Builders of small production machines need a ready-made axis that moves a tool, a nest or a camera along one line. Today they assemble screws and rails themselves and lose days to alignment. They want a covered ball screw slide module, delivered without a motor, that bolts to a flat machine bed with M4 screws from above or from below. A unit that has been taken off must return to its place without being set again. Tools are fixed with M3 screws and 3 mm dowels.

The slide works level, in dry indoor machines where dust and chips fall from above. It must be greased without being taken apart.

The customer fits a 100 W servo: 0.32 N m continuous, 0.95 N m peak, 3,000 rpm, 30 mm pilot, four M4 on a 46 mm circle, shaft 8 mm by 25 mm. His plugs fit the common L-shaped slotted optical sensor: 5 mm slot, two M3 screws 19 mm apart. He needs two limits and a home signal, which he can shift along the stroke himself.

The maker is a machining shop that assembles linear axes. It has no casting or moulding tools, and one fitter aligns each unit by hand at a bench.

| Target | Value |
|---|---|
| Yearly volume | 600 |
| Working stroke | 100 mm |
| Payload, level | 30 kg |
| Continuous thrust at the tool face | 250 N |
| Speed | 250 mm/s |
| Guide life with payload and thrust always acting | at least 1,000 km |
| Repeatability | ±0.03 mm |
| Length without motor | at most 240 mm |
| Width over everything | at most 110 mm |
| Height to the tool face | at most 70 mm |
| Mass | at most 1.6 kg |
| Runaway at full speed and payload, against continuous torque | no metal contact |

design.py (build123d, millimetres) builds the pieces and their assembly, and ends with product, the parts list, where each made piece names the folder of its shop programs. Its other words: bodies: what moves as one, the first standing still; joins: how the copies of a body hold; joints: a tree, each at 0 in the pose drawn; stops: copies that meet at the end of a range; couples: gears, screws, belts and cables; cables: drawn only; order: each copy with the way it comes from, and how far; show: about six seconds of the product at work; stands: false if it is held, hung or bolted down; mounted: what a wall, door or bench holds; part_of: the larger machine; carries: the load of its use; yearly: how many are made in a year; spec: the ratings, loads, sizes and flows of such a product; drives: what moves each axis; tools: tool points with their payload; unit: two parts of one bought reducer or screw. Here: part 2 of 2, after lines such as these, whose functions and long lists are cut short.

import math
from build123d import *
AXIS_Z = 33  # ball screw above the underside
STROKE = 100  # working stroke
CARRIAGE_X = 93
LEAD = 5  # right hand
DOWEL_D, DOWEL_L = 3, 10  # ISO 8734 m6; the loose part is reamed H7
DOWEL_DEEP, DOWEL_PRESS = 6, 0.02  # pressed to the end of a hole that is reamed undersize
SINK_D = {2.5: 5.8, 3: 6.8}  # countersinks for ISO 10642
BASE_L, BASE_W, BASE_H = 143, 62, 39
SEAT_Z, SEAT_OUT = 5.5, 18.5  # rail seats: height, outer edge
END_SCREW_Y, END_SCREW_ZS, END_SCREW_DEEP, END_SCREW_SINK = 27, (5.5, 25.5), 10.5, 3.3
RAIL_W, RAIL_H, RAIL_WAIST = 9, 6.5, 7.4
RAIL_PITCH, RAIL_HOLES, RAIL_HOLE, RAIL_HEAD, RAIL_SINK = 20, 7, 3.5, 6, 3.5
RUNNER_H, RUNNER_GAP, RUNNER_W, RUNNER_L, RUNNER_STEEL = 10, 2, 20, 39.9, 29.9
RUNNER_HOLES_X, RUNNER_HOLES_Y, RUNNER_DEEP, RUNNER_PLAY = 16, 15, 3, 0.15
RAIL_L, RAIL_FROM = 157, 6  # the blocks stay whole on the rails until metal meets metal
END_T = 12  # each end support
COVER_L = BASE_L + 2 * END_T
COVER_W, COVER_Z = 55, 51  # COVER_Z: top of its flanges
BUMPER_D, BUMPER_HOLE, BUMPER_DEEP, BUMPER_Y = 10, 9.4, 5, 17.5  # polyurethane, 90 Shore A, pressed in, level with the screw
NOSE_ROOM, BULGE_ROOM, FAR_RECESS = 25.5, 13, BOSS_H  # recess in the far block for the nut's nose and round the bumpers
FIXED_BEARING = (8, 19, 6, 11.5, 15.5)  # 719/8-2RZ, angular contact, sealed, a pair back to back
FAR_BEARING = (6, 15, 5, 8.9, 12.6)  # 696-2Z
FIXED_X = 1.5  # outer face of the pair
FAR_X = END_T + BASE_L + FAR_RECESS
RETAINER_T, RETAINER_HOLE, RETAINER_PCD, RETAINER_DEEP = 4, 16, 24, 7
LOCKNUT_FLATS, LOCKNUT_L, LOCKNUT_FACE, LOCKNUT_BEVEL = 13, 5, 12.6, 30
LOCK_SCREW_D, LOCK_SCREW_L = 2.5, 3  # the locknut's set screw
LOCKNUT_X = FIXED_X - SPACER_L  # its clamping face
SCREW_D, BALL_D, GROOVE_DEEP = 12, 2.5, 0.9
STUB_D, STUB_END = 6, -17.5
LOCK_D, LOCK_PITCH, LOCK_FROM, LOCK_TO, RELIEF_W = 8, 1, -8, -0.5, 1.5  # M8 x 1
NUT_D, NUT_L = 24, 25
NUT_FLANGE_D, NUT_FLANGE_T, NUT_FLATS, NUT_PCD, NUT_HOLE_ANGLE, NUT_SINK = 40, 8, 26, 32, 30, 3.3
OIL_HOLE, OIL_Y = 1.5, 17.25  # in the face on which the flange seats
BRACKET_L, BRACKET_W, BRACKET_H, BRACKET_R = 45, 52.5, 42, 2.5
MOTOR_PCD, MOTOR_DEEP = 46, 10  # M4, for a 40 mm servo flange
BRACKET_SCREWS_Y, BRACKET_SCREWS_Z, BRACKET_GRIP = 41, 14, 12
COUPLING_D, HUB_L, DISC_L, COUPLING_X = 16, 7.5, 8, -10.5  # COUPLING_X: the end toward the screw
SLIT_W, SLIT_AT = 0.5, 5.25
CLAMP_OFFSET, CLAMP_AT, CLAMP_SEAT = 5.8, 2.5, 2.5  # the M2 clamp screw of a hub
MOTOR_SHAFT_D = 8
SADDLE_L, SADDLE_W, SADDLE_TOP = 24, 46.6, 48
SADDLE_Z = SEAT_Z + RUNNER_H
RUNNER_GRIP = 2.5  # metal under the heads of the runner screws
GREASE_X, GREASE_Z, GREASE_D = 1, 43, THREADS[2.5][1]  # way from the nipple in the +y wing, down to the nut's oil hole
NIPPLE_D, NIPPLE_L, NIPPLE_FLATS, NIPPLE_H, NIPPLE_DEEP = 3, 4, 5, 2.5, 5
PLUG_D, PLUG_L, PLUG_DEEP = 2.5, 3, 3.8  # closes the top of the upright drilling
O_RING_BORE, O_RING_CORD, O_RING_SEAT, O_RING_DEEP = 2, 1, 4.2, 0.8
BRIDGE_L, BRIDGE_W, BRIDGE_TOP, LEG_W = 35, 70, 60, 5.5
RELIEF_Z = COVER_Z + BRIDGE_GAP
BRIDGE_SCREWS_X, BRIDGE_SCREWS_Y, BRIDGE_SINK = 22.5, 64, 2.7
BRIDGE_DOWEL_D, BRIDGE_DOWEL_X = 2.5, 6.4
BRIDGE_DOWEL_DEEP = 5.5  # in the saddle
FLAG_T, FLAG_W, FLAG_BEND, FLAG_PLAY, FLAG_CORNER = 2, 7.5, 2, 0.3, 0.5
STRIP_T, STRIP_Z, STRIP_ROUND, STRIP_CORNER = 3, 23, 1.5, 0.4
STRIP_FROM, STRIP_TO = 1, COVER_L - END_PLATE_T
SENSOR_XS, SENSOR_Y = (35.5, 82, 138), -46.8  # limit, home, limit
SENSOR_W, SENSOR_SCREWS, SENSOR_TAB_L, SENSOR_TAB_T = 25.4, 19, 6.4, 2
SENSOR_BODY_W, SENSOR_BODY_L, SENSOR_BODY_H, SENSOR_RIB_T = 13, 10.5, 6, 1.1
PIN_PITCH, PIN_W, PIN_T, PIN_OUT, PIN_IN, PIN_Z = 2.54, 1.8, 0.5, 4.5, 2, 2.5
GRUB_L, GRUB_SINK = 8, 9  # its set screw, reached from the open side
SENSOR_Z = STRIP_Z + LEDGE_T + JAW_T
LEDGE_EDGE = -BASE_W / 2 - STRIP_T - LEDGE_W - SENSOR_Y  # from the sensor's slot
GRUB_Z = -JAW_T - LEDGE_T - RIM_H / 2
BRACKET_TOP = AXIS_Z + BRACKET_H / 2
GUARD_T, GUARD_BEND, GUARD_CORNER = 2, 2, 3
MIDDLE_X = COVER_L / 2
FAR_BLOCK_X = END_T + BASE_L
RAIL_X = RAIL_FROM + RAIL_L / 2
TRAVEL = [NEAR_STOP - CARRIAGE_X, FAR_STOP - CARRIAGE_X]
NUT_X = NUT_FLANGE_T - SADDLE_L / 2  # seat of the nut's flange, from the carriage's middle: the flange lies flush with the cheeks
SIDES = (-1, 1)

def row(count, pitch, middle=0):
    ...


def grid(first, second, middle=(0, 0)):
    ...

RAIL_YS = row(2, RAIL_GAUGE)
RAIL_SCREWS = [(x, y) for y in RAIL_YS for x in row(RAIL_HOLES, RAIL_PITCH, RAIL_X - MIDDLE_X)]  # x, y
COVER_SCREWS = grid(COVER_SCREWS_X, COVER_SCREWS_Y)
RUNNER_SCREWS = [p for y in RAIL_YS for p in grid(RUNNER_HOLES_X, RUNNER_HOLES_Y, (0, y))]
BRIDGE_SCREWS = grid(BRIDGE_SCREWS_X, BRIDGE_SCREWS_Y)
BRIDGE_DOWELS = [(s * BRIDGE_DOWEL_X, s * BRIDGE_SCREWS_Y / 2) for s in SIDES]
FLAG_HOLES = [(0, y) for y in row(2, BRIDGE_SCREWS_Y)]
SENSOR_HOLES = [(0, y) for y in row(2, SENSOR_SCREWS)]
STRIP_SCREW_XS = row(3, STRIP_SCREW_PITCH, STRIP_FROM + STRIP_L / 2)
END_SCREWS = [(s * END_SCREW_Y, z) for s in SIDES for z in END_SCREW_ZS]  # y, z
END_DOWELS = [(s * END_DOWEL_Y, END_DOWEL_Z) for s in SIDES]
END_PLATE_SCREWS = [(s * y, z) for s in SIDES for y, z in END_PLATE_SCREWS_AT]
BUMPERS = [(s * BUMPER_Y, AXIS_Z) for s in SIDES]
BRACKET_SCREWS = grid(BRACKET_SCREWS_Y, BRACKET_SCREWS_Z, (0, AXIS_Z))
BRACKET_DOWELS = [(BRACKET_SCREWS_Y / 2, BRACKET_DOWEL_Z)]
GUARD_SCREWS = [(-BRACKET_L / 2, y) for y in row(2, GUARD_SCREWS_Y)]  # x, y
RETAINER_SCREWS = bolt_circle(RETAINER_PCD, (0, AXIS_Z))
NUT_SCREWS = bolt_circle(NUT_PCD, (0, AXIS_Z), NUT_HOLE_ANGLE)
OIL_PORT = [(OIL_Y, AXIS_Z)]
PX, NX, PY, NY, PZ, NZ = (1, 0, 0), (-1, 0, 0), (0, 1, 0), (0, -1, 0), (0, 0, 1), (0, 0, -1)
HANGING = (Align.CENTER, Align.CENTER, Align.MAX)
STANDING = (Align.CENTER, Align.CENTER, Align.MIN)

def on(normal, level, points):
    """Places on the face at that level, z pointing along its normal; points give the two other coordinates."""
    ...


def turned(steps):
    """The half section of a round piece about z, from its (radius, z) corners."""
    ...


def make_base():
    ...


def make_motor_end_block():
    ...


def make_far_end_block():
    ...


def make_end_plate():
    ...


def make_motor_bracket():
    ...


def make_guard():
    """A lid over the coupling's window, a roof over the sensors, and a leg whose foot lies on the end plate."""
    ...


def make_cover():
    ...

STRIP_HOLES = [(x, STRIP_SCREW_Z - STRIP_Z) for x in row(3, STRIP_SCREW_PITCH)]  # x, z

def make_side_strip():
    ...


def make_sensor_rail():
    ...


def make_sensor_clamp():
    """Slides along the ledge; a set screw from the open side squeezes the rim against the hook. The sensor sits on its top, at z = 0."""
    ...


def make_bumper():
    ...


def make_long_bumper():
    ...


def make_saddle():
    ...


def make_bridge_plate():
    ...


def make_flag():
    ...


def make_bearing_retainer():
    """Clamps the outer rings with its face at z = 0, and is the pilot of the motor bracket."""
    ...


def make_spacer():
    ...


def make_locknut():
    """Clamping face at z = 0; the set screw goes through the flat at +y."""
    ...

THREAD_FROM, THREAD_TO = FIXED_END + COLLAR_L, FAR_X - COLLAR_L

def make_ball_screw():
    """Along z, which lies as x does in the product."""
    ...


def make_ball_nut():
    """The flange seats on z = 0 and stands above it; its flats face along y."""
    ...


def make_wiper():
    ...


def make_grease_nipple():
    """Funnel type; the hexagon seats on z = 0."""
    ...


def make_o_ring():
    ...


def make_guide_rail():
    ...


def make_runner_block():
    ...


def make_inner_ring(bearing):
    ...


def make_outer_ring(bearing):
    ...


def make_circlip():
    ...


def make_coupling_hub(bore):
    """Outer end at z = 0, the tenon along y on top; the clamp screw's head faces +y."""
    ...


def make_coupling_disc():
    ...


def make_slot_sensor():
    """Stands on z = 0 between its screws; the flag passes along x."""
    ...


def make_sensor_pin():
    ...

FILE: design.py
# ================================================================ Fasteners
def socket(across_flats, z, depth):
    with BuildSketch(Plane.XY.offset(z - depth)) as hexagon:
        RegularPolygon(across_flats / 2, 6, major_radius=False)
    extrude(hexagon.sketch, amount=depth, mode=Mode.SUBTRACT)


def shank(d, length):
    return [(0, -length), (0.38 * d, -length), (d / 2, 0.12 * d - length)]


def make_cap_screw(d, length):
    """ISO 4762."""
    head, key = {2: (3.8, 1.5), 2.5: (4.5, 2), 3: (5.5, 2.5), 4: (7, 3)}[d]
    with BuildPart() as screw:
        revolve(turned([*shank(d, length), (d / 2, 0), (head / 2, 0), (head / 2, 0.9 * d), (0.45 * head, d), (0, d)]), Axis.Z)
        socket(key, d, 0.55 * d)
    return screw.part


def domed(d, length, head, rim, top, high):
    with BuildSketch(Plane.XZ) as half:
        with BuildLine():
            Polyline((top / 2, high), (0, high), *shank(d, length), (d / 2, 0), (head / 2, 0), (head / 2, rim))
            RadiusArc((head / 2, rim), (top / 2, high), -head / 2)
        make_face()
    return half.sketch


def make_button_screw(d, length):
    """ISO 7380."""
    head, high, key = {2.5: (4.7, 1.4, 1.5), 3: (5.7, 1.65, 2)}[d]
    with BuildPart() as screw:
        revolve(domed(d, length, head, 0.25, 1.25 * key, high), Axis.Z)
        socket(key, high, 0.6 * high)
    return screw.part


def make_pan_screw(length):
    """ISO 7045 M3."""
    head, high = 5.6, 2.4
    with BuildPart() as screw:
        revolve(domed(3, length, head, 1, 3.2, high), Axis.Z)
        with Locations(Location((0, 0, high)), Location((0, 0, high), (0, 0, 90))):
            Box(2.8, 0.7, 1.4, align=HANGING, mode=Mode.SUBTRACT)
    return screw.part


def make_countersunk_screw(d, length):
    """ISO 10642."""
    head = 2.24 * d
    with BuildPart() as screw:
        revolve(turned([*shank(d, length), (d / 2, (d - head) / 2), (head / 2, 0), (0, 0)]), Axis.Z)
        socket(d - 1, 0, 0.44 * d)
    return screw.part


def make_set_screw(d, length):
    """ISO 4026."""
    with BuildPart() as screw:
        revolve(turned([*shank(d, length), (d / 2, 0), (0, 0)]), Axis.Z)
        socket({2.5: 1.3, 3: 1.5}[d], 0, 0.39 * length)
    return screw.part


def make_dowel(d):
    with BuildPart() as pin:
        Cylinder(d / 2, DOWEL_L, align=STANDING)
        chamfer(pin.edges().filter_by(GeomType.CIRCLE), 0.25)
    return pin.part


def along_x(x, way=1, x_dir=PY):
    """A place on the screw's axis, z pointing along it."""
    return Plane((x, 0, AXIS_Z), x_dir=x_dir, z_dir=(way, 0, 0)).location


if __name__ == "__main__":
    middle, carriage, far_end = Location((MIDDLE_X, 0, 0)), Location((CARRIAGE_X, 0, 0)), Location((FAR_BLOCK_X, 0, 0))
    sensors = [Location((x, SENSOR_Y, SENSOR_Z)) for x in SENSOR_XS]
    strips = [Location((STRIP_SCREW_XS[1], s * BASE_W / 2, STRIP_Z), (0, 0, 90 + s * 90)) for s in SIDES]
    pair = [along_x(FIXED_X + k * FIXED_BEARING[2]) for k in range(2)]
    hubs = [along_x(COUPLING_X, -1, NY), along_x(COUPLING_X - 2 * HUB_L - DISC_L, 1, PZ)]
    nut, locknut = carriage * along_x(NUT_X, -1), along_x(LOCKNUT_X, -1, NY)
    rail, runner, bumper, long_bumper, dowel = make_guide_rail(), make_runner_block(), make_bumper(), make_long_bumper(), make_dowel(DOWEL_D)
    clamp, sensor, pin, wiper = make_sensor_clamp(), make_slot_sensor(), make_sensor_pin(), make_wiper()
    inner, outer, small_dowel = make_inner_ring(FIXED_BEARING), make_outer_ring(FIXED_BEARING), make_dowel(BRIDGE_DOWEL_D)
    cap = {size: make_cap_screw(*size) for size in ((2, 6), (2.5, 16), (3, 8), (3, 10), (3, 16), (4, 20))}
    sunk = {size: make_countersunk_screw(*size) for size in ((2.5, 6), (3, 8))}
    flush = {d: (SINK_D[d] - 2.24 * d) / 2 for d in SINK_D}  # how far a seated head lies below the face
    button = {length: make_button_screw(3, length) for length in (5, 6, 8)}
    pan, grub = make_pan_screw(5), make_set_screw(3, GRUB_L)
    assembly = Compound(children=[
        middle * make_base(),  # Base-1
        Location() * make_motor_end_block(),  # Motor end block-1
        far_end * make_far_end_block(),  # Far end block-1
        Plane.YZ.offset(STRIP_TO).location * make_end_plate(),  # End plate-1
        Location() * make_motor_bracket(),  # Motor bracket-1
        middle * make_cover(),  # Cover-1
        Location() * make_guard(),  # Guard-1
        strips[0] * make_sensor_rail(),  # Sensor rail-1
        strips[1] * make_side_strip(),  # Side strip-1
        *[place * clamp for place in sensors],  # Sensor clamp
        *[place * long_bumper for place in on(PX, END_T - BUMPER_DEEP, BUMPERS)],  # Long bumper
        *[place * bumper for place in on(NX, FAR_BLOCK_X + FAR_RECESS + BUMPER_DEEP, BUMPERS)],  # Bumper
        carriage * make_saddle(),  # Saddle-1
        carriage * make_bridge_plate(),  # Bridge plate-1
        carriage * make_flag(),  # Flag-1
        along_x(FIXED_X, -1) * make_bearing_retainer(),  # Bearing retainer-1
        along_x(FIXED_X, -1) * make_spacer(),  # Spacer-1
        locknut * make_locknut(),  # Locknut-1
        along_x(0) * make_ball_screw(),  # Ball screw-1
        nut * make_ball_nut(),  # Ball nut-1
        *[nut * place * wiper for place in on(PZ, NUT_FLANGE_T, [(0, 0)]) + on(NZ, NUT_FLANGE_T - NUT_L, [(0, 0)])],  # Nut wiper
        carriage * on(PY, BRIDGE_W / 2, [(GREASE_X, GREASE_Z)])[0] * make_grease_nipple(),  # Grease nipple-1
        carriage * Location((GREASE_X, OIL_Y, SADDLE_TOP)) * make_set_screw(PLUG_D, PLUG_L),  # Grease plug-1
        carriage * on(NX, NUT_X + O_RING_DEEP / 2, OIL_PORT)[0] * make_o_ring(),  # O-ring-1
        *[Location((RAIL_X, y, SEAT_Z)) * rail for y in RAIL_YS],  # Guide rail
        *[Location((CARRIAGE_X, y, SEAT_Z)) * runner for y in RAIL_YS],  # Runner block
        *[place * inner for place in pair],  # Fixed bearing inner ring
        *[place * outer for place in pair],  # Fixed bearing outer ring
        along_x(FAR_X) * make_inner_ring(FAR_BEARING),  # Far bearing inner ring-1
        along_x(FAR_X) * make_outer_ring(FAR_BEARING),  # Far bearing outer ring-1
        along_x(FAR_X + FAR_BEARING[2]) * make_circlip(),  # Circlip-1
        hubs[0] * make_coupling_hub(STUB_D),  # Screw hub-1
        along_x(COUPLING_X - HUB_L, -1, NY) * make_coupling_disc(),  # Coupling disc-1
        hubs[1] * make_coupling_hub(MOTOR_SHAFT_D),  # Motor hub-1
        *[place * on(PY, CLAMP_SEAT, [(-CLAMP_OFFSET, CLAMP_AT)])[0] * cap[2, 6] for place in hubs],  # Hub screw
        *[place * sensor for place in sensors],  # Slot sensor
        *[place * Location((-SENSOR_BODY_L, y, PIN_Z)) * pin for place in sensors for y in row(4, PIN_PITCH)],  # Sensor pin
        *[place * dowel for place in on(NX, END_T + DOWEL_DEEP, END_DOWELS) + on(NX, DOWEL_DEEP, BRACKET_DOWELS)],  # Dowel
        *[carriage * place * small_dowel for place in on(PZ, SADDLE_TOP - BRIDGE_DOWEL_DEEP, BRIDGE_DOWELS)],  # Bridge dowel
        *[middle * place * cap[3, 8] for place in on(PZ, SEAT_Z + RAIL_H - RAIL_SINK, RAIL_SCREWS)],  # Rail screw
        *[carriage * place * button[5] for place in on(PZ, SADDLE_Z + RUNNER_GRIP, RUNNER_SCREWS)],  # Runner screw
        *[carriage * place * cap[3, 10] for place in on(NX, NUT_X - NUT_FLANGE_T + NUT_SINK, NUT_SCREWS)],  # Nut screw
        *[place * cap[3, 16] for place in on(NX, END_SCREW_SINK, END_SCREWS) + on(PX, STRIP_TO - END_SCREW_SINK, END_SCREWS)],  # End block screw
        *[place * cap[3, 10] for place in on(NX, FIXED_X - RETAINER_T, RETAINER_SCREWS)],  # Retainer screw
        locknut * on(PY, LOCK_D / 2 + LOCK_SCREW_L, [(0, LOCKNUT_L / 2)])[0] * make_set_screw(LOCK_SCREW_D, LOCK_SCREW_L),  # Locknut set screw-1
        *[place * button[6] for place in on(PX, COVER_L, END_PLATE_SCREWS[1:])],  # End plate screw
        *[place * button[8] for place in on(PZ, BRACKET_TOP + GUARD_T, GUARD_SCREWS) + on(PX, COVER_L + GUARD_T, END_PLATE_SCREWS[:1])],  # Guard screw
        *[place * cap[4, 20] for place in on(NX, -BRACKET_GRIP, BRACKET_SCREWS)],  # Bracket screw
        *[side * place * sunk[3, 8] for side in strips for place in on(NY, flush[3] - STRIP_T, STRIP_HOLES)],  # Strip screw
        *[middle * place * sunk[2.5, 6] for place in on(PZ, COVER_Z - flush[2.5], COVER_SCREWS)],  # Cover screw
        *[carriage * place * cap[2.5, 16] for place in on(PZ, BRIDGE_TOP - BRIDGE_SINK, BRIDGE_SCREWS)],  # Bridge screw
        carriage * on(NZ, RELIEF_Z - FLAG_T, FLAG_HOLES)[0] * make_button_screw(2.5, 6),  # Flag screw-1
        *[seat * place * pan for seat in sensors for place in on(PZ, SENSOR_TAB_T, SENSOR_HOLES)],  # Sensor screw
        *[seat * on(NY, LEDGE_EDGE - GRUB_L, [(0, GRUB_Z)])[0] * grub for seat in sensors],  # Clamp set screw
    ])


def copies(name, last, first=1):
    return [f"{name}-{n}" for n in range(first, last + 1)]


def put(names, way, travel):
    return {"put": names, "from": list(way), "travel": travel}


def made(folder, material, finish):
    return {"folder": folder, "material": material, "finish": finish}


def bought(name, material, finish, grams, **more):
    return {"bought": name, "material": material, "finish": finish, "grams": grams, **more}


def thread(male, d, pitch, start, end):
    return {"male": male, "d": d, "pitch": pitch, "from": list(start), "to": list(end)}


BALL_SCREW = f"ball screw and compact preloaded nut 12 x 5, C7, thread {THREAD_TO - THREAD_FROM:g} long, ends machined, oil hole in the flange's seat, 5 kN"
GUIDE = f"profile rail and carriage miniature 9, long, {RAIL_L} long, 2.55 kN"
FIXED = "angular contact ball bearing 719/8-2RZ, 8 x 19 x 6, sealed on both sides, greased for life, matched for back-to-back mounting"
FAR = "deep groove ball bearing 696-2Z, 6 x 15 x 5"
COUPLING = "Oldham coupling 16 x 23, clamp hubs, bores 6 and 8, 1 N m"
SENSOR = "slotted optical sensor, L shape, 5 mm slot, 4 pins, 5 to 24 V 35 mA, NPN 100 mA"
SILVER, BLACK = "anodised aluminium", "black anodised"
COUPLING_PARTS = ["Screw hub-1", "Coupling disc-1", "Motor hub-1", *copies("Hub screw", 2)]
NUT_PARTS = ["Ball nut-1", *copies("Nut wiper", 2)]

product = {
    "name": "Covered ball screw slide, size 60, 100 mm stroke",
    "yearly": 600,
    "pieces": {
        "Base": made("base", "aluminium 6063-T6", SILVER),
        "Motor end block": made("motor_end_block", "aluminium 6061-T6", BLACK),
        "Far end block": made("far_end_block", "aluminium 6061-T6", BLACK),
        "End plate": made("end_plate", "aluminium 5052-H32", BLACK),
        "Motor bracket": made("motor_bracket", "aluminium 6061-T6", SILVER),
        "Guard": made("guard", "aluminium 5052-H32", BLACK),
        "Cover": made("cover", "aluminium 6063-T6", SILVER),
        "Sensor rail": made("sensor_rail", "aluminium 6063-T6", SILVER),
        "Side strip": made("side_strip", "aluminium 6063-T6", SILVER),
        "Sensor clamp": made("sensor_clamp", "aluminium 6061-T6", BLACK),
        "Bumper": made("bumper", "TPU", "black rubber"),
        "Long bumper": made("long_bumper", "TPU", "black rubber"),
        "Saddle": made("saddle", "aluminium 6061-T6", BLACK),
        "Bridge plate": made("bridge_plate", "aluminium 6061-T6", "brushed aluminium"),
        "Flag": made("flag", "stainless steel 304", "stainless steel"),
        "Bearing retainer": made("bearing_retainer", "steel C45", "blackened steel"),
        "Spacer": made("spacer", "steel C45", "blackened steel"),
        "Locknut": made("locknut", "steel C45", "blackened steel"),
        "Ball screw": bought(BALL_SCREW, "bearing steel", "bright steel", 126, threads=[
            thread(True, SCREW_D, LEAD, (0, 0, THREAD_FROM), (0, 0, THREAD_TO)), thread(True, LOCK_D, LOCK_PITCH, (0, 0, LOCK_FROM), (0, 0, LOCK_TO))]),
        "Ball nut": bought(BALL_SCREW, "bearing steel", "grey steel", 88, threads=[thread(False, SCREW_D, LEAD, (0, 0, NUT_FLANGE_T - NUT_L), (0, 0, NUT_FLANGE_T))]),
        "Nut wiper": bought(BALL_SCREW, "acetal (POM)", "white plastic", 0.4),
        "Grease nipple": bought("funnel-type grease nipple M3, 5 across flats, head as DIN 3405 A", "zinc steel", "zinc steel", 0.5, threads=[thread(True, NIPPLE_D, 0.5, (0, 0, -NIPPLE_L), (0, 0, 0))]),
        "Grease plug": {"bought": "ISO4026 M2.5x3"},
        "O-ring": {"bought": "ORING 2x1", "material": "rubber NBR"},
        "Guide rail": bought(GUIDE, "bearing steel", "ground steel", 60),
        "Runner block": bought(GUIDE, "bearing steel", "ground steel", 26, threads=[
            thread(False, 3, 0.5, (x, y, RUNNER_H), (x, y, RUNNER_H - RUNNER_DEEP)) for x, y in grid(RUNNER_HOLES_X, RUNNER_HOLES_Y)]),
        "Fixed bearing inner ring": bought(FIXED, "bearing steel", "ground steel", 2.2),
        "Fixed bearing outer ring": bought(FIXED, "bearing steel", "ground steel", 5),
        "Far bearing inner ring": bought(FAR, "bearing steel", "ground steel", 1.2),
        "Far bearing outer ring": bought(FAR, "bearing steel", "ground steel", 2.7),
        "Circlip": bought("shaft circlip DIN 471 6 x 0.7, groove 5.7 x 0.8", "spring steel", "blackened spring steel", 0.14, flexible=True),
        **{name: bought(COUPLING, "aluminium", SILVER, 3.3, threads=[thread(False, 2, 0.4, (-CLAMP_OFFSET, -SLIT_W / 2, CLAMP_AT), (-CLAMP_OFFSET, -5, CLAMP_AT))]) for name in ("Screw hub", "Motor hub")},
        "Coupling disc": bought(COUPLING, "acetal (POM)", "black plastic", 1.2),
        "Hub screw": bought(COUPLING, "alloy steel", "blackened steel", 0.3, threads=[thread(True, 2, 0.4, (0, 0, 0), (0, 0, -6))]),
        "Slot sensor": bought(SENSOR, "PBT", "black plastic", 2.3),
        "Sensor pin": bought(SENSOR, "phosphor bronze", "tin", 0.05),
        "Dowel": bought("hardened dowel pin 3 m6 x 10, steel, ISO 8734", "hardened steel, 60 HRC", "ground steel", 0.55),
        "Bridge dowel": bought("hardened dowel pin 2.5 m6 x 10, steel, ISO 8734", "hardened steel, 60 HRC", "ground steel", 0.38),
        "Rail screw": {"bought": "ISO4762 M3x8"},
        "Runner screw": {"bought": "ISO7380 M3x5", "finish": "blackened steel"},
        "Nut screw": {"bought": "ISO4762 M3x10"},
        "End block screw": {"bought": "ISO4762 M3x16"},
        "Retainer screw": {"bought": "ISO4762 M3x10", "finish": "blackened steel"},
        "Locknut set screw": {"bought": "ISO4026 M2.5x3"},
        "End plate screw": {"bought": "ISO7380 M3x6", "finish": "blackened steel"},
        "Guard screw": {"bought": "ISO7380 M3x8", "finish": "blackened steel"},
        "Bracket screw": {"bought": "ISO4762 M4x20"},
        "Strip screw": {"bought": "ISO10642 M3x8", "finish": "stainless steel"},
        "Cover screw": {"bought": "ISO10642 M2.5x6", "finish": "stainless steel"},
        "Bridge screw": {"bought": "ISO4762 M2.5x16", "finish": "stainless steel"},
        "Flag screw": {"bought": "ISO7380 M2.5x6", "finish": "stainless steel"},
        "Sensor screw": {"bought": "ISO7045 M3x5", "finish": "nickel"},
        "Clamp set screw": {"bought": "ISO4026 M3x8"},
    },
    "bodies": {
        "frame": ["Base-1"],
        "spindle": ["Ball screw-1", *copies("Fixed bearing inner ring", 2), "Spacer-1", "Locknut-1", "Locknut set screw-1", "Far bearing inner ring-1", "Circlip-1", *COUPLING_PARTS],
        "carriage": ["Saddle-1", "Bridge plate-1", "Flag-1", "Flag screw-1", *NUT_PARTS, *copies("Runner block", 2), *copies("Runner screw", 8),
                     *copies("Nut screw", 4), *copies("Bridge dowel", 2), *copies("Bridge screw", 4), "Grease nipple-1", "Grease plug-1", "O-ring-1"],
    },
    "joins": [
        *[[name, "Base-1", "press"] for name in copies("Dowel", 2)],
        ["Dowel-3", "Motor end block-1", "press"],
        *[[name, "Saddle-1", "press"] for name in copies("Bridge dowel", 2)],
        *[[name, "Motor end block-1", "press"] for name in copies("Long bumper", 2)],
        *[[name, "Far end block-1", "press"] for name in copies("Bumper", 2)],
        ["Screw hub-1", "Ball screw-1", "clamp"],
    ],
    "joints": [
        {"name": "travel", "type": "slide", "on": "frame", "moves": "carriage", "at": [CARRIAGE_X, 0, SADDLE_Z], "axis": list(PX), "range": TRAVEL},
        {"name": "screw", "type": "hinge", "on": "frame", "moves": "spindle", "at": [FIXED_X + FIXED_BEARING[2], 0, AXIS_Z], "axis": list(PX)},
    ],
    # The screw drives the carriage, 20 turns to the stroke; the couple is written from the carriage's side
    "couples": [{"follows": "screw", "drive": "travel", "ratio": -360 / LEAD, "between": ["Ball screw-1", "Ball nut-1"], "unit": True}],
    # The two bumpers of an end stop 30 kg from 250 mm/s against rated torque in about 3 mm, before metal meets metal; one is named
    "stops": [
        {"joint": "travel", "at": TRAVEL[0], "between": ["Ball nut-1", "Long bumper-1"]},
        {"joint": "travel", "at": TRAVEL[1], "between": ["Saddle-1", "Bumper-1"]},
    ],
    "drives": [],  # a bare axis: the user fits the motor, which also holds the carriage, as the screw runs back under load
    "tools": [{"on": "Bridge plate-1", "at": [CARRIAGE_X, 0, BRIDGE_TOP], "payload_kg": 30}],
    "carries": [{"on": ["Bridge plate-1"], "newtons": 300}],
    # The slide is sold without motor, drive or leads; all its electrics end at the sensors' pins.
    # Supply: 24 V DC, fused in the user's drive, 3 x 35 mA. Pins of each sensor: plus, light-on selector, output, 0 V.
    # Slot sensor-1 and -3 go to the drive's overtravel inputs and conduct while the beam is clear; Slot sensor-2 goes to its home input.
    # The user's 100 W servo (0.32 N m, 0.95 peak, 3000 rpm) brings its own encoder, brake, cables and emergency stop.
    # At peak torque the centre of a 30 kg payload may stand 15 above the tool face; with the drive limited to twice the rated torque, 35.
    "cables": [],
    # Screws of rails, runner blocks, nut, retainer, end blocks, bridge and flag are set with medium threadlocker; the nipple and the plug with thread sealant.
    "order": [
        {"put": ["Base-1"]},
        put(copies("Dowel", 2), NX, 10),
        put(copies("Guide rail", 2), PZ, 45),
        put(copies("Rail screw", 14), PZ, 45),
        put(copies("Runner block", 2), PX, 90),
        put(["Saddle-1"], PZ, 35),
        put(copies("Runner screw", 8), PZ, 40),
        put(copies("Bridge dowel", 2), PZ, 10),
        put(["Grease plug-1"], PZ, 10),
        put(["Grease nipple-1"], PY, 10),
        put(["O-ring-1"], NX, 15),
        put(["Ball screw-1", *NUT_PARTS], NX, 180),
        put(copies("Nut screw", 4), NX, 70),  # tightened through the motor end block once the fixed bearings are in, with the carriage at that end
        put(["Motor end block-1"], NX, 40),
        put(copies("End block screw", 4), NX, 25),
        put(copies("Long bumper", 2), PX, 8),
        put(["Dowel-3"], NX, 10),
        put(["Fixed bearing inner ring-2", "Fixed bearing outer ring-2"], NX, 35),
        put(["Fixed bearing inner ring-1", "Fixed bearing outer ring-1"], NX, 30),
        put(["Bearing retainer-1"], NX, 25),
        put(copies("Retainer screw", 4), NX, 30),  # crosswise to 0.3 N m: 2 kN on the outer rings
        put(["Spacer-1"], NX, 25),
        put(["Locknut-1"], NX, 20),
        put(["Locknut set screw-1"], PZ, 20),
        {"group": "far end", "steps": [{"put": ["Far end block-1"]}, put(copies("Bumper", 2), NX, 8)]},
        put(["@far end"], PX, 25),
        put(copies("End block screw", 8, 5), PX, 25),  # tightened once the far bearing is in, with the carriage at the far end
        put(["Far bearing inner ring-1", "Far bearing outer ring-1"], PX, 15),
        put(["Circlip-1"], PX, 8),
        put(["End plate-1"], PX, 10),
        put(copies("End plate screw", 3), PX, 10),  # the fourth hole waits for the guard's leg
        put(["Motor bracket-1"], NX, 25),
        put(copies("Bracket screw", 4), NX, 60),
        put(COUPLING_PARTS, NX, 45),
        put(["Sensor rail-1"], NY, 15),
        put(copies("Strip screw", 3), NY, 20),
        put(["Side strip-1"], PY, 15),
        put(copies("Strip screw", 6, 4), PY, 15),
        put(["Cover-1"], PZ, 15),
        put(copies("Cover screw", 4), PZ, 15),
        {"group": "bridge", "steps": [{"put": ["Bridge plate-1"]}, put(["Flag-1"], NZ, 10), put(["Flag screw-1"], NZ, 20)]},
        put(["@bridge"], PZ, 25),
        put(copies("Bridge screw", 4), PZ, 20),
        *[step for n in (3, 2, 1) for step in (
            {"group": f"sensor {n}", "steps": [
                {"put": [f"Sensor clamp-{n}"]},
                put([f"Slot sensor-{n}", *copies("Sensor pin", 4 * n, 4 * n - 3)], PZ, 10),
                put(copies("Sensor screw", 2 * n, 2 * n - 1), PZ, 20)]},
            put([f"@sensor {n}"], NX, SENSOR_XS[n - 1] + 10),
            put([f"Clamp set screw-{n}"], NY, 25))],
        put(["Guard-1"], PZ, 50),
        put(copies("Guard screw", 2), PZ, 15),
        put(["Guard screw-3"], PX, 15),
    ],
    "show": [
        {"move": {"travel": SENSOR_XS[0] + FLAG_W / 2 + 0.5 - CARRIAGE_X}, "seconds": 1.5},
        {"move": {"travel": SENSOR_XS[2] - FLAG_W / 2 - 0.5 - CARRIAGE_X}, "seconds": 2},
        {"move": {"travel": SENSOR_XS[1] - CARRIAGE_X}, "seconds": 1.5},
        {"move": {"travel": 0}, "seconds": 1},
    ],
    "stands": False,
    "part_of": "production machine",
    "mounted": ["Base-1"],
    "spec": {
        "grams": 1400,
        "size": [BRACKET_L + COVER_L + GUARD_T, None, BRIDGE_TOP],  # without the head of the screw in the guard's leg
        "volts": 24,
        "work": [{"drive": "screw", "by": "motor", "out": "travel", "travel": STROKE, "newtons": 250, "rated": 320}],
        "mates": [["Motor bracket-1", f"PCD {MOTOR_PCD}"]],
        "loads": [{"on": "Bridge plate-1", "newtons": 250, "way": list(PX), "at": [CARRIAGE_X, 0, BRIDGE_TOP]}],
    },
}
